**Hand-over after the visit to a pipe-fitting contractor**

The fitters want a 12 inch pipe wrench that one person can carry and work all day. They turn threaded steel pipe and soft round bar, often overhead or in trenches. We would sell about 10,000 a year.

What it has to do:

- Grip everything from 12 mm mild-steel bar to 2 inch pipe (60.3 mm outside).
- Turn a stuck joint: a hard two-handed pull of 800 N at the grip must give at least 150 N·m and leave no piece bent or dented.
- Skip back on the return stroke without being reset, in any position.
- Be set by one gloved thumb with no more than 15 N, and keep its setting when carried or hung up.
- Be preset to 1/2, 1, 1 1/2 and 2 inch pipe before the fitter reaches in.

Limits:

- Mass: 1.0 kg at most.
- Length: 330 mm at most with the jaws closed, for their tool trays.
- Thickness: 35 mm at most anywhere, to work between close fittings.
- Teeth: 55 HRC or more, which their tool standard asks for.
- It hangs on the 8 mm hooks in their vans.
- It works in rain, wet soil, sand and cement dust. They wipe tools down and oil them.
- Their tool room must be able to replace worn jaws.

We are a hand-tool maker with presses, machine tools, a foundry, forging hammers, heat treatment, welding, plastics moulding and finishing lines. Outside suppliers cover fasteners, springs, special treatments and raw stock.

The designer's answer:

**What the pull does to the jaws**

I take the 800 N at 50 mm from the handle's end. The centre of a small bar lies about 225 mm further up, so the pull gives 180 N·m.

A 12 mm mild-steel bar never sees that. It twists at about π × 12³/12 × 150 MPa = 68 N·m. Of the usual bar sizes, 18 mm is the thinnest that resists the full pull, and there each jaw is dragged with 180 N·m / 0.018 m = 10 kN. I allow 15 kN of squeeze with it, so the bite is 18 kN. These two forces size the head.

**Decisions**

1. **The hook jaw rocks in a one-piece housing.** The pipe must tilt the hook to tighten the grip.
   - One way is a separate frame pinned to the handle. An 8 mm pin in two 4.7 mm aluminium cheeks would press 15 kN on 75 mm², or 200 MPa, which is the yield. A bigger pin would cure that, but frame and pin add two pieces and a joint for grit to wear.
   - Instead the hook's shank passes through a loose passage in the handle casting and rocks 3° each way. A nut on the shank bears on the housing's underside with about 147 mm², or 100 MPa.
   - That underside slopes 3°, so the nut starts on its front rim and lies flat at full rock.

2. **A screw sets the opening.** A stepped rack is quicker, but it leaves up to a step of gap, and 3° of rock closes the jaws by only about 1 mm at mid-face. The fitter would have to hunt for the place along the jaws that bites. A screw sets any gap. The Acme-form thread is 22.2 mm across with a 4.23 mm pitch. Its lead angle is under 4°, so it locks itself. From shut to 2 inch takes 13.7 turns, or 58 mm.

3. **The handle is aluminium A356-T6.** Handle and housing hold about 120 cm³: 0.3 kg in aluminium. The same shape in iron would weigh 0.9 kg and take the wrench past 1.0 kg. The grip is an I-beam with a 7 mm web. Just below the nut's lugs the pull bends it with 800 N × 120 mm / 1,880 mm³ = 51 MPa. T6 yields at about 200 MPa.

4. **The jaws diverge by 10° toward the mouth.** The heel's face slopes 7° and the hook's 3°. The teeth have a 3.2 mm pitch. Their steep flanks face the throat on the hook and the mouth on the heel, so they bite on the working stroke and skip on the return.

5. **The hook is forged 42CrMo4, hardened right through to 48 HRC.** With the load at the last tooth, the neck sees (15 kN × 50 mm − 10 kN × 10 mm) / 790 mm³ + 15 kN / 235 mm² = 890 MPa. The steel yields at about 1,400 MPa. Teeth at 48 HRC would miss the fitters' tool standard by 7 HRC, so they get a second hardening, by induction, to 56 HRC. The heat is kept within about 3 mm of their tips, and the neck stays at 48 HRC.

6. **The heel jaw is a separate steel piece.** Teeth cut in the aluminium would crush. The heel sits on a milled seat, with a lug in a slot. A 5 mm rivet alone would carry the 10 kN drag at 250 MPa in shear, too much for soft steel. The lug's rear end therefore bears on the slot: 10 kN on 8 × 10.5 mm is about 120 MPa. The rivet keeps the heel down and takes up its play.

7. **Two springs centre the hook through a steel guide.** A loose hook would drop to a stop when the mouth points down, and lose its bite.
   - Each coil has 1.2 mm wire, is 7 mm across and has 3.5 active turns. Its rate is 79,000 × 1.2⁴ / (8 × 5.8³ × 3.5) = 30 N/mm, and 1.7 mm of preload gives about 50 N.
   - Held level at full opening, the hook's 3.3 N at about 70 mm tilts it 0.7°.
   - The U-shaped guide, of 0.8 mm strip, keeps the thread off the aluminium. Its friction also holds the setting.

8. **The nut is 28.5 mm across and 15 mm wide.** It stands 3 mm proud of the head on each side (2 mm at the bead), where a thumb finds it. It is the thickest place on the wrench.

**Making 10,000 a year**

- **Handle:** gravity die cast round a sand core. A forging would need the passage cut from solid. The die asks for 3° of draft and rounded edges. The cored passage has 1 mm of play for casting scatter and powder coat. Heel seat, slot and raised band are milled, and the rivet hole is drilled.
- **Hook and heel:** drop forged, with draft and with stock on the cut faces. Sides and teeth are machined, and the hook's thread is cut on the two narrow edges of its shank. The hook is hardened right through, then its teeth are hardened again by induction and tempered low, and it is blackened. The heel's teeth alone are hardened, to 56 HRC.
- **Nut:** C45 bar, turned, knurled, threaded, hardened and blackened.
- **Rivet:** C10C wire, cold headed, then upset and spun at assembly.
- **Guide:** stamped from hard spring strip.
- **Springs:** coiled with closed ends.
- **Bought in:** the springs, the T6 treatment of the castings, and bar, strip and wire.

**Assembly through the mouth and the window**

1. Clear the passage and seat of flash and coating.
2. Seat the heel with its lug in the slot. Push the rivet through, clamp the heel back against the slot's rear end, then upset the rivet and spin its tail.
3. Lower each spring through the mouth and push it sideways into its pocket, on a dab of grease.
4. Pinch the guide's legs past the springs, push it down and shift it into its recesses in the far cheek.
5. Put the nut into its window from the rear.
6. Slide the hook in between the guide's flared tips and turn the nut to draw it on.
7. Oil the thread, run the whole travel and try it on a pipe.

**Check against the brief**

| Target | Verdict |
|---|---|
| 12 mm bar to 60.3 mm pipe | Met: closes to about 3 mm and opens to about 61 mm at mid-face; 2 inch pipe has to sit on the front half of the teeth, to clear the shank |
| 150 N·m from 800 N | Met: about 180 N·m on 18 mm bar, 196 on 2 inch pipe; thinner mild-steel bar twists first |
| Nothing bent or dented at 800 N | Missed at small spots, see below; the main sections hold |
| Skips back in any position | To be tested |
| Thumb force 15 N | To be tested; estimated at 8 N |
| Keeps its setting | To be tested; the proud nut can turn if the wrench is slid on its side, and if carrying does that too, the guide's legs must press harder on the shank |
| Four preset sizes | Met: four ticks on the shank, read at the housing's top |
| 1.0 kg | To be worked out again with the changes below; about 0.8 kg as drawn |
| 330 mm closed | Met: 292 mm (350 mm at 2 inch) |
| 35 mm thick | Met: 28.5 mm, at the nut |
| Teeth 55 HRC | Not yet shown: 56 is the aim on both jaws, but hardening can scatter by more than 1 HRC; the low temper must be set so that the softest tooth still has 55 |
| 8 mm hook | Met: the slot is 9.4 mm wide at its outer end |
| Wet and grit | To be tested; nothing is sealed, and bare steel relies on oil |
| Replaceable jaws | Met: the hook unscrews; the heel's rivet is drilled out and renewed |

**Weak spots, and what must change**

- The first hard pulls bed the nut's front rim into the aluminium, by an estimated 0.1 mm at most. A hardened steel plate must go between them, and the nut's 4.6 mm of play leaves room for one. But the rim bears right where the window's front corner starts to round, so a plate finds no flat metal ahead of the rim to spread the load on. Its thickness and a new shape for that corner have to be worked out together.
- The window's upper corner may reach 220 MPa at its surface under the highest squeeze, just over yield. As drawn, the 800 N is therefore an occasional pull, and endurance samples should watch this corner. The housing's cheeks above the window must be thickened until this corner stays below yield, for a little more mass. They are 4.7 mm thick and need at least 0.5 mm more; the final figure has to be worked out with the plate, whose seat changes this corner.
- The soft rivet may yield locally before the full bite, which lets the lug settle on the slot's end. The heel must be clamped against that end while the rivet is upset.
- A small, thickly coated casting leaves just under 2° of rearward rock, so the teeth have less room to skip. The passage's rear wall must move back until such a casting has its 3° too.
- The drag of up to 10 kN presses the guide's front leg, 6.4 mm wide, on the aluminium fulcrum. The pressure there has still to be worked out; if it passes yield, leg and fulcrum must be hollowed to fit the shank's round edge, which now touches the flat leg only along its middle.
- The feet of the housing walls are heavy. The first castings need sectioning or X-ray.
- On 2 inch pipe there is less than 10 mm between pipe and shank, and full forward rock takes nearly 4 mm of it.
- The wrench is sized for the working pull. It would not pass a standard's proof torque of around 1,175 N·m. If it breaks under a heavier pull, the fitter can fall, so handle, jaws and nut must be resized for that torque and samples tested at it. That may use up the 0.2 kg in hand.

The clamping is part of the assembly above. The other changes aren't in the model that follows yet, and I won't release it without them.

design.py (build123d, millimetres) builds the pieces and their assembly, and ends with product, the parts list, where each made piece names the folder of its shop programs. Its other words: bodies: what moves as one, the first standing still; joins: how the copies of a body hold; joints: a tree, each at 0 in the pose drawn; holds_by: the pair that keeps a setting, or hand, or load; flexible: thin and springy; stops: copies that meet at the end of a range; couples: gears, screws, belts and cables; springs: their two ends; order: each copy with the way it comes from, and how far; show: about six seconds of the product at work; stands: false if it is held, hung or bolted down; set: formed after fitting; yearly: how many are made in a year; spec: the ratings, loads, sizes and flows of such a product; turn: leaves its place by turning.

FILE: design.py
"""Straight pipe wrench, 12 inch, with an aluminium handle.

Handle and jaws are drawn as they lie in their dies: the mouth opens toward -x, y runs up the handle, z = 0 is the parting.
Outlines are lists of corners (x, y, radius).
"""
from functools import cache
from math import cos, radians, sin, tan

from build123d import *


STOCK = 1  # on cast and forged faces that are cut

# Handle
BAND_T, HEAD_T, END_T, WEB_T = 24, 22.4, 16, 7  # thickness of band, head, end and web
TAPER_TOP, TAPER_R, CAST_DRAFT, EDGE_R = 165, 800, 3, 3
END_R, END_FLARE, WAIST, WAIST_R = 13.5, 7.5, 10, 120
WINDOW_X, LUG_Y, REAR_X, DRESSED_X = 19, 200, 59.7, 59.3
HANDLE = [(12.8, 166.5, 28), (31.3, 188, 16), (31.8, 198.4, 3.6), (WINDOW_X, LUG_Y, 1), (WINDOW_X, 217, 3),
          (REAR_X, 221.2, 4.5), (REAR_X, 251.2, 10), (31, 263.3, 50), (-16.2, 261.5, 3.6), (-12.2, 172, 600)]
RECESS, RECESS_R, RECESS_WAIST = [(8.4, 238.6, 8.7), (-10.3, 238.6, 8.7)], 9.8, 7.3
RECESS_DRAFT, FLOOR_R, LIP_R = 25, 2.5, 2
PLAQUE_Y, PLAQUE_L, PLAQUE_W, PLAQUE_H, PLAQUE_R = 129, 88, 6, 0.4, 0.3
HANG_SLOT, HANG_DRAFT = [(-5.1, 9.2, 4.4), (5.1, 9.2, 4.4), (3.2, 31.2, 2.6), (-3.2, 31.2, 2.6)], 20
BEAD, BEAD_R, BEAD_RISE = [(10, 220.4), (20, 220.4, 20), (56, 222.3, 4), (56, 248.8, 6.5), (40, 255.5)], 2.6, 0.9
BAND = [(-12.8, 257.5, 0.5), (-10.6, 239.9, 0.8), (16.5, 243.2, 4), (47.7, 236.2, 1), (45.2, 246.5, 8), (42.2, 253.3, 1), (17, 259.4, 0.5)]
GROOVES, GROOVE_W, GROOVE_L, BAND_DRAFT = [(-2, 245.1, 7), (32.5, 250.8, -13.5)], 3, 31, 10  # x, y, angle

# Both jaws
JAW_W, FORGE_DRAFT = 20, 7
TOOTH_PITCH, TOOTH_LEAN, ROOT_R, GULLET_W = 3.2, 30, 0.5, 6

# Heel jaw and rivet, from the corner between seat and step
SEAT_X, SEAT_Y, SEAT_ANGLE, STEP_R, STEP_GAP = 18.5, 259.3, 7, 1, 0.3
HEEL_L, HEEL_H, HEEL_R, HEEL_GULLETS, HEEL_FIRST = 33.6, 8.7, 3, 11, 1.8
HEEL_DRAFT, HEEL_GRIND = 5, 0.4
TANG_X, TANG_L, TANG_W, TANG_H, TANG_R = -20, 18, 8, 11, 0.5  # lug under the heel
SLOT_X, SLOT_W, SLOT_L, SLOT_H = TANG_X - 0.1, TANG_W + 0.1, TANG_L + 0.2, TANG_H + 0.5  # its slot, whose rear end takes the thrust
RIVET_X, RIVET_Y, RIVET_HEAD, SINK_D, DOME_H = -21, -5, 7, 7.6, 0.6
RIVET_D = 5  # as set, it fills the holes of cheeks and lug, so that the heel has no play
RIVET_RIM = (BAND_T - SINK_D + RIVET_HEAD) / 2
RIVET_NECK = RIVET_RIM - (RIVET_HEAD - RIVET_D) / 2

# Hook jaw, from the end of its shank
SHANK_X, SHANK_Y = 33.5, 151
SHANK_T, SHANK_END_R, SHANK_EDGE_R, NECK_T, NECK_R = 12, 13.5, 4, 11.4, 2.5  # thickness of shank and neck
HOOK = [(11, 60, 4), (11, 154.5, 23), (-29, 154.5, 52), (-49.3, 140.3, 5), (-49.3, 130.6, 5), (-11, 130.4, 9), (-11, 60, 4)]
PAD = [(-48.3, 131.4, 1), (-6.5, 130.4, 4.2), (-6.5, 139.2, 4.2), (-48.3, 139.2, 2.5)]
FLARE_AT, FLARE_L, FLARE_W, FLARE_H, FLARE_SLOPE, FLARE_BLEND = (-26.5, 135), 59, 28.6, 4.8, 20, 20
FACE_X, FACE_Y, FACE_ANGLE, HOOK_GULLETS = -52.4, 132.4, 3, 11
RIM_W, RIM_TOP, PANEL_W, PANEL_FROM, PANEL_TO, PANEL_T, PANEL_R = 17.5, 116, 10.4, 7.3, 112.5, 9.2, 1.5
PIPES, TICK_ZERO, TICK_L, TICK_DEPTH = (21.3, 33.4, 48.3, 60.3), 126.5, 5, 0.4  # scale for 1/2 to 2 inch pipe on the far face
TICKS = [TICK_ZERO - pipe for pipe in PIPES]

# Thread: Acme form, 7/8 inch with 6 turns an inch, self-locking, with thinned crests and free play for dirt
MAJOR, PITCH, THREAD_ANGLE, THREAD_DEPTH, THREAD_PLAY = 22.2, 25.4 / 6, 29, 2.3, 0.3
SHANK_FLAT, NUT_FLAT, THREAD_START = 1.85, 1.35, -0.1
THREAD_TURNS, THREAD_ROOT_R, RUN_OUT_DEPTH = 20, 0.4, 1.2  # round roots and a shallow last turn ease the notch
THREAD_L = THREAD_START + THREAD_TURNS * PITCH
TURNED_L = THREAD_L + 1.5 * PITCH

# Nut; it lies on the lugs, and a gripped pipe lifts it against the housing
NUT_Y, NUT_D, NUT_W, NUT_GROOVE_D, NUT_GROOVE_W, NUT_CHAMFER, NUT_MOUTH = 199.5, 28.5, 15, 26.8, 4.2, 0.3, 0.5
NUT_BORE, NUT_ROOT, NUT_BAND = MAJOR - 2 * (THREAD_DEPTH - THREAD_PLAY), MAJOR + 2 * THREAD_PLAY, (NUT_W - NUT_GROOVE_W) / 2
KNURL_TEETH, KNURL_ANGLE, KNURL_DEPTH = 48, 30, 0.35

# Land: the housing's underside rises toward the rear by the angle of rock. The hook starts to bite on the nut's
# front rim, and at full rock the nut's whole face lies on solid metal.
ROCK, LAND_Y, RIM_X = 3, 219.1, SHANK_X - NUT_D / 2 + NUT_CHAMFER
LAND_X, LAND_L, LAND_H, LAND_R = -1.2, 44, 8, 3  # from the nut's front rim; cored flat from side to side

# Guide, and a coil spring before and behind it
GUIDE_T, GUIDE_R, GUIDE_SPAN = 0.8, 3.2, MAJOR - 0.1  # the legs press on the shank
STRAP_Y, STRAP_H, STRAP_PLAY = 237.5, 8, 0.4
STRAP_OUT, LEG_X, LEG_OUT = SHANK_T / 2 + STRAP_PLAY + GUIDE_T, (GUIDE_SPAN + GUIDE_T) / 2, GUIDE_SPAN / 2 + GUIDE_T
LEG_W, LEG_END, LEG_TOPS = 2 * (STRAP_OUT - GUIDE_T - GUIDE_R), 220.8, (253, 250.5)  # front, rear
NOTCH_H, PRONG_W = 2.2, 1
TIP_L, TIP_ANGLE = 4.5, 25  # the flared tips lead the hook in
EAR_Y, EAR_H, EAR_OUT = 231, 4, 8
COIL_YS = (243.5, 239.5)  # front, rear: the lower rear coil keeps the guide on its fulcrum
COIL_D, COIL_WIRE, COIL_L, COIL_FREE, COIL_TURNS = 7, 1.2, 10, 11.7, 3.5  # they carry the hook's weight at full opening
POCKET_D = COIL_D + 0.8  # at the cored floor: room for the casting's scatter and the powder coat

# Passage through the housing: the front leg rolls on a crowned fulcrum, and at full rock lies along the front wall
PASSAGE_W, PASSAGE_R, CORE_PLAY, POCKET_DRAFT = SHANK_T + 1, 1.5, 0.4, 3
FULCRUM_Y, FULCRUM_R, FULCRUM_PLAY = 223.5, 150, 0.1
RELIEF_X, RELIEF_R, RELIEF_SLOPE = 17.5, 2.2, 2  # relief for the nut: its floor rises toward the housing, where the handle bends most
MOUTH_X, MOUTH_Y, MOUTH_R, MOUTH_FLARE = 17, 258.5, 4, 15  # it opens out for the guide's tips and the hook's head
REAR_PLAY = 1  # behind the guide at the cored waist: room for the casting's scatter, the powder coat and the rock
FRONT_WALL, REAR_WALL = SHANK_X - LEG_OUT - FULCRUM_PLAY, SHANK_X + LEG_OUT + REAR_PLAY
FRONT_STOP, REAR_STOP = (SHANK_X + way * (LEG_OUT + (top - FULCRUM_Y) * tan(radians(ROCK))) for way, top in zip((-1, 1), LEG_TOPS))
PASSAGE = [(FRONT_WALL, 212, 0), (FRONT_WALL, FULCRUM_Y, FULCRUM_R), (FRONT_STOP, LEG_TOPS[0], MOUTH_R), (MOUTH_X - 1.5, MOUTH_Y + 2, 0),
           (REAR_STOP + 7, MOUTH_Y + 2, 0), (REAR_STOP, LEG_TOPS[1] - 1.5, MOUTH_R), (REAR_WALL, FULCRUM_Y, FULCRUM_R), (REAR_WALL, 212, 0)]
STRAP_SEAT = [(21, -0.6), (46, -1.9), (46, STRAP_H + 1.9), (21, STRAP_H + 0.6)]
EAR_SEAT_L, EAR_SEAT_R = 4.5, 1

LAND = Location((RIM_X, LAND_Y), ROCK)
SEAT = Location((SEAT_X, SEAT_Y), SEAT_ANGLE)
RIVET = SEAT * Pos(RIVET_X, RIVET_Y)
HEEL_FACE = Pos(HEEL_FIRST, HEEL_H)
HOOK_FACE = Location((FACE_X, FACE_Y), 180 - FACE_ANGLE)
GULLET = Rot(0, 0, -TOOTH_LEAN) * Pos(0, -TOOTH_PITCH * sin(radians(TOOTH_LEAN)))
ALONG_Y, OVER = Rot(-90, 0, 0), Rot(0, 180, 0)
COILS = [Pos(SHANK_X) * side * Location((LEG_OUT, y), (0, 90, 0)) for side, y in zip((OVER, Pos()), COIL_YS)]
STANDING = (Align.CENTER, Align.CENTER, Align.MIN)


def rounded(corners, close=True):
    """A line through the corners."""
    with BuildLine() as line:
        FilletPolyline([c[:2] for c in corners], radius=[c[2] for c in (corners if close else corners[1:-1])], close=close)
    return line.edges()


def grip_outline(radius, waist, corners):
    """A round end that narrows to the waist and runs on through the corners."""
    with BuildLine() as line:
        x, y, _ = CenterArc((0, END_R), radius, 180 - END_FLARE, 180 + 2 * END_FLARE) @ 1
        waist_y = y + (x - waist) / tan(radians(END_FLARE))
        add(rounded([(x, y), (waist, waist_y, WAIST_R), *corners, (-waist, waist_y, WAIST_R), (-x, y)], close=False))
    return line.edges()


def gullets(face, count):
    """The gaps between teeth whose tips lie on the face's x axis. The metal is below it, and the steep flanks look toward -x."""
    with BuildPart() as gaps:
        with BuildSketch():
            with Locations([face * Pos(-k * TOOTH_PITCH) * GULLET for k in range(count)]):
                RectangleRounded(GULLET_W, 2 * GULLET_W, ROOT_R, align=(Align.MAX, Align.MIN))
        extrude(amount=JAW_W, both=True)
    return gaps.part


def thread_groove(flat, root_r, open_r, start, turns, corner=0):
    """Turns of the groove about z, each beginning on the -y side. Its flat lies at root_r, and it widens toward open_r."""
    wide = flat / 2 + abs(open_r - root_r) * tan(radians(THREAD_ANGLE / 2))
    with BuildPart() as turn:
        with BuildSketch(Plane.XZ):
            make_face(rounded([(root_r, -flat / 2, corner), (open_r, -wide, 0), (open_r, wide, 0), (root_r, flat / 2, corner)]))
        with BuildLine():
            Helix(PITCH, PITCH, root_r)
        sweep(is_frenet=True)
    return [Location((0, 0, start + k * PITCH), -90) * turn.part for k in range(turns)]


@cache
def handle_casting():
    """The handle as the die forms it, with stock on the heel seat and the band, and before the core takes its room."""
    with BuildPart() as casting:
        # outline, thinning toward the end
        with BuildSketch():
            make_face(grip_outline(END_R, WAIST, HANDLE))
        extrude(amount=BAND_T / 2, taper=CAST_DRAFT)
        with BuildSketch(Plane.YZ):
            make_face(rounded([(-1, -1, 0), (270, -1, 0), (270, HEAD_T / 2, 0), (TAPER_TOP, HEAD_T / 2, TAPER_R), (-1, END_T / 2, 0)]))
        extrude(amount=2 * REAR_X, both=True, mode=Mode.INTERSECT)
        fillet(casting.edges().filter_by_position(Axis.Z, END_T / 2 - 1, HEAD_T) - casting.edges().filter_by(Axis.X), EDGE_R)
        # recess of the I-beam
        with BuildPart(mode=Mode.SUBTRACT) as recess:
            with BuildSketch(Plane.XY.offset(BAND_T / 2)):
                make_face(grip_outline(RECESS_R, RECESS_WAIST, RECESS))
            extrude(amount=(WEB_T - BAND_T) / 2, taper=RECESS_DRAFT)
            fillet(recess.faces().sort_by(Axis.Z)[0].edges(), FLOOR_R)
        fillet(casting.edges(Select.NEW), LIP_R)
        # low plaque, with a fillet to the web
        with BuildSketch(Pos(0, PLAQUE_Y, WEB_T / 2)):
            RectangleRounded(PLAQUE_W, PLAQUE_L, 1)
        extrude(amount=PLAQUE_H, taper=RECESS_DRAFT)
        fillet(casting.edges(Select.NEW), PLAQUE_R)
        # hanging slot
        with BuildSketch():
            make_face(rounded(HANG_SLOT))
        extrude(amount=END_T / 2, taper=-HANG_DRAFT, mode=Mode.SUBTRACT)
        # bead along the housing's edge, fading out at both ends
        sunk = HEAD_T / 2 - BEAD_R - 0.1
        with BuildLine() as bead:
            FilletPolyline([(x, y, sunk + BEAD_RISE if r else sunk) for x, y, *r in BEAD], radius=[c[2] for c in BEAD[1:-1]])
        with BuildSketch(Plane(bead.line @ 0, z_dir=bead.line % 0)):
            Circle(BEAD_R)
        sweep(path=bead.line)
        # raised band with its two grooves
        with BuildSketch(Plane.XY.offset(HEAD_T / 2 - 0.5)):
            make_face(rounded(BAND))
            with Locations([Location((x, y), angle) for x, y, angle in GROOVES]):
                SlotOverall(GROOVE_L, GROOVE_W, mode=Mode.SUBTRACT)
        extrude(amount=(BAND_T - HEAD_T) / 2 + 0.5 + STOCK, taper=BAND_DRAFT)
        mirror(about=Plane.XY)
    return casting.part


@cache
def passage_core():
    """The shank's passage, the gap between the lugs, the nut's land, and the seats of guide and coil springs."""
    with BuildPart() as core:
        # passage, and its mouth
        with BuildSketch():
            make_face(rounded(PASSAGE))
        extrude(amount=PASSAGE_W / 2, both=True)
        fillet(core.faces().filter_by(Axis.Z).edges() - core.edges().filter_by(Axis.X), PASSAGE_R)
        with BuildSketch(Plane.ZX.offset(MOUTH_Y)):
            with Locations((0, (MOUTH_X + REAR_WALL) / 2)):
                RectangleRounded(PASSAGE_W, REAR_WALL - MOUTH_X, PASSAGE_R)
        extrude(amount=15, taper=-MOUTH_FLARE)
        # gap between the lugs, which runs on as a relief for the nut
        with BuildPart() as gap:
            with Locations(Location((RELIEF_X, LAND_Y), -RELIEF_SLOPE)):
                Box(REAR_WALL - RELIEF_X, 120, PASSAGE_W, align=(Align.MIN, Align.CENTER, Align.CENTER))
            split(bisect_by=Plane(LAND * ALONG_Y), keep=Keep.BOTTOM)
            fillet(gap.edges(), RELIEF_R)
        # land for the nut
        with BuildSketch(LAND * Pos(LAND_X)):
            RectangleRounded(LAND_L, LAND_H, LAND_R, align=(Align.MIN, Align.MAX))
        extrude(amount=BAND_T, both=True)
        # spring pockets
        for coil in COILS:
            with BuildSketch(Plane(coil).offset(COIL_L)):
                Circle(POCKET_D / 2)
            extrude(amount=-COIL_L, taper=-POCKET_DRAFT)
        # recesses in the far cheek for the guide's strap and ear
        with BuildSketch(Pos(0, STRAP_Y)):
            Polygon(*STRAP_SEAT, align=None)
        extrude(amount=-STRAP_OUT - CORE_PLAY)
        with BuildSketch(Plane.XY.offset(-EAR_OUT - CORE_PLAY)):
            with Locations((SHANK_X - LEG_X, EAR_Y)):
                RectangleRounded(EAR_SEAT_L, EAR_H + 3 * CORE_PLAY, EAR_SEAT_R)
        extrude(amount=EAR_OUT - LEG_W / 2 - CORE_PLAY)
    return core.part


def make_handle():
    seat = Plane(SEAT * Rot(90, 0, 0))
    with BuildPart() as handle:
        add(handle_casting())
        add(passage_core(), mode=Mode.SUBTRACT)
        # rear face, dressed flat where the riser was
        split(bisect_by=Plane.YZ.offset(DRESSED_X), keep=Keep.BOTTOM)
        # heel seat, with the step behind it and the slot for the lug
        with BuildSketch(SEAT * Pos(STEP_GAP)):
            RectangleRounded(HEEL_L + 5, HEEL_H, STEP_R, align=(Align.MAX, Align.MIN))
        extrude(amount=BAND_T, both=True, mode=Mode.SUBTRACT)
        with BuildSketch(seat):
            with Locations((SLOT_X, 0)):
                SlotOverall(SLOT_L, SLOT_W)
        extrude(amount=SLOT_H, mode=Mode.SUBTRACT)
        chamfer(handle.faces().filter_by(seat).sort_by(Axis.Y)[-1].inner_wires()[0].edges(), TANG_R)
        # faced band and rivet hole, on each side
        for side in (RIVET, RIVET * OVER):
            split(bisect_by=Plane(side).offset(BAND_T / 2), keep=Keep.BOTTOM)
            with Locations(side * Pos(0, 0, BAND_T / 2)):
                CounterSinkHole(RIVET_D / 2, SINK_D / 2, BAND_T / 2, counter_sink_angle=90)
    return handle.part


@cache
def hook_forging():
    """The hook as the dies form it, with stock on teeth, thread, pad and rims."""
    top = SHANK_T / 2 + STOCK
    with BuildPart() as forging:
        # neck and crown, flaring toward the pad
        with BuildSketch():
            make_face(rounded(HOOK))
        extrude(amount=JAW_W / 2 + 2)
        draft(forging.faces() - forging.faces().filter_by(Axis.Z), Plane.XY, FORGE_DRAFT)
        with BuildPart(mode=Mode.INTERSECT) as flare:
            Box(150, 340, NECK_T)
            with BuildSketch(Plane.XY.offset(NECK_T / 2)):
                with Locations(FLARE_AT):
                    SlotOverall(FLARE_L, FLARE_W)
            extrude(amount=FLARE_H, taper=90 - FLARE_SLOPE)
            fillet(flare.faces().filter_by(Axis.Z).sort_by(Axis.Z)[1].inner_wires()[0].edges(), FLARE_BLEND)
        walls = forging.faces().filter_by(lambda face: 0 < face.normal_at().Z < 0.2)
        fillet(walls.edges().filter_by(lambda edge: edge.bounding_box().min.Z > 1), NECK_R)
        # pad for the teeth
        with BuildSketch(Plane.XY.offset(JAW_W / 2 + STOCK)):
            make_face(rounded(PAD))
        extrude(amount=-JAW_W / 2 - STOCK, taper=-FORGE_DRAFT)
        # shank
        with BuildPart() as shank:
            with BuildSketch() as outline:
                with Locations((0, SHANK_END_R)):
                    Circle(SHANK_END_R)
                    Rectangle(2 * SHANK_END_R, THREAD_L, align=(Align.CENTER, Align.MIN))
                Rectangle(MAJOR + 2 * STOCK, THREAD_L + SHANK_EDGE_R, align=(Align.CENTER, Align.MIN), mode=Mode.INTERSECT)
                fillet(outline.vertices(), SHANK_EDGE_R + 1)
            extrude(amount=top, taper=FORGE_DRAFT)
            fillet(shank.faces().sort_by(Axis.Z)[-1].edges(), SHANK_EDGE_R)
        # rim round the sunk panel
        with BuildSketch(Plane.XY.offset(NECK_T / 2 - 1)):
            SlotCenterPoint((0, THREAD_L), (0, RIM_TOP - RIM_W / 2), RIM_W)
        extrude(amount=top - NECK_T / 2 + 1, taper=2 * FORGE_DRAFT)
        with BuildPart(mode=Mode.SUBTRACT) as panel:
            with BuildSketch(Plane.XY.offset(top)):
                with Locations((0, (PANEL_FROM + PANEL_TO) / 2)):
                    SlotOverall(PANEL_TO - PANEL_FROM, PANEL_W, rotation=90)
            extrude(amount=PANEL_T / 2 - top, taper=2 * FORGE_DRAFT)
            fillet(panel.faces().sort_by(Axis.Z)[0].edges(), PANEL_R)
        mirror(about=Plane.XY)
    return forging.part


def make_hook_jaw():
    with BuildPart() as hook:
        add(hook_forging())
        # ground pad and rim, on each side
        for side in (Plane.XY, Plane(OVER)):
            split(bisect_by=side.offset(JAW_W / 2), keep=Keep.BOTTOM)
            with BuildSketch(side.offset(SHANK_T / 2)):
                Rectangle(2 * MAJOR, RIM_TOP + 1, align=(Align.CENTER, Align.MIN))
            extrude(amount=2 * STOCK, mode=Mode.SUBTRACT)
        add(gullets(HOOK_FACE, HOOK_GULLETS), mode=Mode.SUBTRACT)
        # ticks, read at the top of the housing
        with Locations([(0, y, -PANEL_T / 2) for y in TICKS]):
            Box(TICK_L, TICK_DEPTH * 2**0.5, TICK_DEPTH * 2**0.5, rotation=(45, 0, 0), mode=Mode.SUBTRACT)
        # thread on the shank's two edges
        with BuildSketch(Plane.ZX):
            Circle(MAJOR)
            Circle(MAJOR / 2, mode=Mode.SUBTRACT)
        extrude(amount=TURNED_L, mode=Mode.SUBTRACT)
        for depth, start, turns in ((THREAD_DEPTH, THREAD_START, THREAD_TURNS), (RUN_OUT_DEPTH, THREAD_L, 1)):
            for turn in thread_groove(SHANK_FLAT, MAJOR / 2 - depth, MAJOR / 2 + 0.5, start, turns, THREAD_ROOT_R):
                add(ALONG_Y * turn, mode=Mode.SUBTRACT)
    return hook.part


@cache
def heel_forging():
    """The heel as the dies form it: its ends at size, with stock on sides, teeth, seat and lug."""
    lean = tan(radians(HEEL_DRAFT))
    with BuildPart() as forging:
        with BuildSketch(Pos(-HEEL_L / 2, HEEL_H / 2)):
            RectangleRounded(HEEL_L, HEEL_H + 2 * STOCK + JAW_W * lean, HEEL_R)
        extrude(amount=JAW_W / 2 + HEEL_GRIND, taper=HEEL_DRAFT)
        with BuildSketch(Pos(TANG_X, HEEL_H / 2)):
            RectangleRounded(TANG_L + 2 * STOCK + TANG_W * lean, HEEL_H / 2 + TANG_H + STOCK + TANG_W * lean, HEEL_R, align=(Align.CENTER, Align.MAX))
        extrude(amount=TANG_W / 2 + STOCK, taper=HEEL_DRAFT)
        fillet(forging.faces().filter_by(Axis.Z).sort_by(Axis.Z)[1].edges().sort_by(Axis.Y)[-1], 2)
        mirror(about=Plane.XY)
    return forging.part

def make_heel_jaw():
    with BuildPart() as heel:
        add(heel_forging())
        # milled seat and ground sides
        Box(3 * HEEL_L, 2 * HEEL_H, JAW_W, align=(Align.CENTER, Align.MIN, Align.CENTER), mode=Mode.INTERSECT)
        add(gullets(HEEL_FACE, HEEL_GULLETS), mode=Mode.SUBTRACT)
        with BuildSketch(Plane.XZ):
            with Locations((TANG_X, 0)):
                SlotOverall(TANG_L, TANG_W)
        extrude(amount=TANG_H)
        fillet(heel.faces().filter_by(Axis.Y).sort_by(Axis.Y)[1].inner_wires()[0].edges(), TANG_R)
        with Locations((RIVET_X, RIVET_Y)):
            Hole(RIVET_D / 2)
    return heel.part


def make_rivet():
    with BuildPart() as rivet:
        with BuildSketch(Plane.XZ):
            with BuildLine():
                side = Polyline((0, RIVET_RIM + DOME_H), (0, 0), (RIVET_D / 2, 0), (RIVET_D / 2, RIVET_NECK), (RIVET_HEAD / 2, RIVET_RIM))
                TangentArc(side @ 0, side @ 1, tangent=(1, 0))
            make_face()
        revolve(axis=Axis.Z)
        mirror(about=Plane.XY)
    return rivet.part

def make_nut():
    with BuildPart() as nut:
        with BuildSketch(Plane.XZ) as section:
            with Locations((NUT_BORE / 2, 0)):
                Rectangle((NUT_D - NUT_BORE) / 2, NUT_W, align=Align.MIN)
            chamfer(section.vertices().group_by(Axis.X)[-1], NUT_CHAMFER)
            chamfer(section.vertices().group_by(Axis.X)[0], NUT_MOUTH)
            with Locations((NUT_D / 2, NUT_W / 2)):
                Rectangle(NUT_D - NUT_GROOVE_D, NUT_GROOVE_W, mode=Mode.SUBTRACT)
        revolve(axis=Axis.Z)
        for turn in thread_groove(NUT_FLAT, NUT_ROOT / 2, NUT_BORE / 2 - 0.5, -PITCH / 2, 5):
            add(turn, mode=Mode.SUBTRACT)
        # diamond knurl on both bands
        for angle in (KNURL_ANGLE, -KNURL_ANGLE):
            with Locations((0, 0, NUT_BAND / 2), (0, 0, NUT_W - NUT_BAND / 2)), PolarLocations(NUT_D / 2, KNURL_TEETH), Locations(Rot(angle, 0, 0)):
                Box(KNURL_DEPTH * 2**0.5, KNURL_DEPTH * 2**0.5, NUT_BAND + 2, rotation=(0, 0, 45), mode=Mode.SUBTRACT)
    return nut.part


def make_guide():
    """A U of spring strip round the shank, which runs along z from the strap's lower edge. The shank keeps its ear in the cheek."""
    end = LEG_END - STRAP_Y
    with BuildPart() as guide:
        # strap
        with BuildSketch():
            RectangleRounded(2 * LEG_OUT, 2 * STRAP_OUT, GUIDE_R + GUIDE_T)
            RectangleRounded(GUIDE_SPAN, 2 * (STRAP_OUT - GUIDE_T), GUIDE_R, mode=Mode.SUBTRACT)
            split(bisect_by=Plane.XZ.offset(-LEG_W / 2), keep=Keep.BOTTOM)
        extrude(amount=STRAP_H)
        # legs with flared tips
        for way, top in zip((-1, 1), LEG_TOPS):
            tip = (way * (LEG_X + TIP_L * sin(radians(TIP_ANGLE))), top - STRAP_Y + TIP_L * cos(radians(TIP_ANGLE)))
            with BuildSketch(Plane.XZ):
                trace(rounded([(way * LEG_X, end), (way * LEG_X, top - STRAP_Y, GUIDE_R + GUIDE_T / 2), tip], close=False), GUIDE_T)
            extrude(amount=LEG_W / 2, both=True)
        # notches, which lift the lower ends over the thread's round crests
        with BuildSketch(Plane.YZ):
            Polygon((PRONG_W - LEG_W / 2, end), (LEG_W / 2 - PRONG_W, end), (0, end + NOTCH_H), align=None)
        extrude(amount=MAJOR, both=True, mode=Mode.SUBTRACT)
        # ear on the front leg
        with Locations((-LEG_X, 0, EAR_Y - STRAP_Y)):
            Box(GUIDE_T, EAR_OUT, EAR_H, align=(Align.CENTER, Align.MIN, Align.CENTER))
    return guide.part


def make_coil_spring():
    with BuildPart() as spring:
        with BuildSketch():
            Circle(COIL_D / 2)
            Circle(COIL_D / 2 - COIL_WIRE, mode=Mode.SUBTRACT)
        extrude(amount=COIL_L)
    return spring.part


if __name__ == "__main__":
    upright = Rot(90, 0, 0)
    nut_turn = 360 * (NUT_Y - SHANK_Y - THREAD_START) / PITCH
    assembly = Compound(children=[
        upright * make_handle(),  # Handle-1
        upright * SEAT * make_heel_jaw(),  # Heel jaw-1
        upright * RIVET * make_rivet(),  # Rivet-1
        upright * Pos(SHANK_X, SHANK_Y) * make_hook_jaw(),  # Hook jaw-1
        Location((SHANK_X, 0, NUT_Y), nut_turn) * make_nut(),  # Nut-1
        Pos(SHANK_X, 0, STRAP_Y) * make_guide(),  # Guide-1
        *[upright * coil * make_coil_spring() for coil in COILS],  # Coil spring
    ])

SHUT, OPEN = -1155, 3780  # degrees of the nut; open, the jaws take 2 inch pipe
FLOAT = LAND_Y - NUT_Y - NUT_W  # of nut and hook, from the lugs to the land
HAND, BITE = 800, 18000  # newtons: a hard pull at the grip, about 180 N m, and the force at the teeth with the hook at full rock
DRAG, SQUEEZE = 0.55, 0.84  # its shares along and across the jaws, which balance that pull at the opening drawn
product = {
    "name": "Pipe wrench, 12 inch",
    "yearly": 10000,
    "pieces": {
        "Handle": {"folder": "handle", "material": "aluminium A356", "finish": "#9b9f9b paint"},  # in the T6 temper, which the grade's name doesn't show
        "Heel jaw": {"folder": "heel_jaw", "material": "alloy steel 42CrMo4", "finish": "steel"},
        "Rivet": {"folder": "rivet", "material": "cold-heading steel C10C", "finish": "zinc steel", "set": True},
        "Hook jaw": {"folder": "hook_jaw", "material": "alloy steel 42CrMo4", "finish": "blackened steel"},
        "Nut": {"folder": "nut", "material": "steel C45", "finish": "blackened steel"},
        "Guide": {"folder": "guide", "material": "spring steel", "finish": "blackened steel", "flexible": True},
        "Coil spring": {"folder": "coil_spring", "material": "spring steel", "finish": "blackened steel"},
    },
    "bodies": {"handle": ["Handle-1", "Heel jaw-1", "Rivet-1"], "guide": ["Guide-1", "Coil spring-1", "Coil spring-2"],
               "hook": ["Hook jaw-1"], "nut": ["Nut-1"]},
    "joins": [["Rivet-1", "Handle-1", "stake"]],
    "joints": [
        # the hook rolls on the fulcrum and on the nut's front rim, not about a fixed axis
        {"name": "rock", "type": "hinge", "on": "handle", "moves": "guide", "at": [RIM_X, 0, FULCRUM_Y], "axis": [0, 1, 0], "range": [-ROCK, ROCK]},
        # the springs press the guide on the shank; under load it is the self-locking thread that holds
        {"name": "nut", "type": "turn-slide", "on": "guide", "moves": "nut", "at": [SHANK_X, 0, NUT_Y], "axis": [0, 0, -1],
         "range": {"turn": [SHUT, OPEN], "slide": [-FLOAT, 0]}, "holds_by": ["Guide-1", "Hook jaw-1"]},
        # as seen from the nut; opening has no stop, and further turning frees hook and nut
        {"name": "jaw", "type": "turn-slide", "on": "nut", "moves": "hook", "at": [SHANK_X, 0, LAND_Y], "axis": [0, 0, 1],
         "range": {"turn": [SHUT, OPEN], "slide": [SHUT * PITCH / 360, OPEN * PITCH / 360]}},
    ],
    "couples": [{"follows": "jaw.slide", "drive": "nut.turn", "ratio": PITCH / 360, "between": ["Hook jaw-1", "Nut-1"]},
                # the flat shank can't turn in the passage
                {"follows": "jaw.turn", "drive": "nut.turn", "ratio": 1, "between": ["Hook jaw-1", "Handle-1"]}],
    "stops": [{"joint": "nut.turn", "at": SHUT, "between": ["Hook jaw-1", "Heel jaw-1"]},
              *({"joint": "nut.slide", "at": end, "between": ["Nut-1", "Handle-1"]} for end in (-FLOAT, 0)),
              *({"joint": "rock", "at": end, "between": ["Guide-1", "Handle-1"]} for end in (-ROCK, ROCK))],
    "springs": [{"copy": f"Coil spring-{n}", "from": ["guide", [SHANK_X + way * LEG_OUT, 0, y]],
                 "to": ["handle", [SHANK_X + way * (LEG_OUT + COIL_L), 0, y]]} for n, way, y in zip((1, 2), (-1, 1), COIL_YS)],
    "order": [
        {"put": ["Handle-1"]},
        {"put": ["Heel jaw-1"], "from": [-sin(radians(SEAT_ANGLE)), 0, cos(radians(SEAT_ANGLE))], "travel": 20},
        {"put": ["Rivet-1"], "from": [0, -1, 0], "travel": 30},
        # each coil is lowered through the open mouth with pliers, then pushed sideways into its pocket, onto a dab of grease
        {"put": ["Coil spring-1"], "path": [[12, 0, 0], [0, 0, 35]]},
        {"put": ["Coil spring-2"], "path": [[-12, 0, 0], [0, 0, 35]]},
        # its legs are pinched to pass one coil after the other; at the bottom it shifts sideways into its recesses
        {"put": ["Guide-1"], "path": [[0, -2, 0], [0, 0, 50]]},
        {"put": ["Nut-1"], "from": [1, 0, 0], "travel": 45},
        # the hook slides in between the guide's tips, and the nut is turned to draw it on
        {"put": ["Hook jaw-1"], "from": [0, 0, 1], "travel": 125},
    ],
    "show": [{"move": {"nut.turn": OPEN}, "seconds": 1.8}, {"move": {"nut.slide": -FLOAT}, "seconds": 0.3},
             *({"move": {"rock": angle}, "seconds": 0.4} for angle in (-ROCK, ROCK, -ROCK, 0)), {"move": {"nut.slide": 0}, "seconds": 0.3},
             {"move": {"nut.turn": SHUT}, "seconds": 1.8}, {"move": {"nut.turn": 0}, "seconds": 0.5}],
    "stands": False,
    "spec": {"size": [76, None, 305], "grams": 800,
             "work": [{"drive": "nut.turn", "by": "finger", "out": "jaw.slide", "travel": 50}],
             "loads": [{"on": "Handle-1", "newtons": HAND, "way": [-1, 0, 0], "at": [WAIST, 0, 50]},
                       {"on": "Hook jaw-1", "newtons": BITE, "way": [-DRAG, 0, SQUEEZE], "at": [0, 0, SHANK_Y + FACE_Y]},
                       {"on": "Heel jaw-1", "newtons": BITE, "way": [DRAG, 0, -SQUEEZE], "at": [0, 0, SEAT_Y + 6]}]},
}
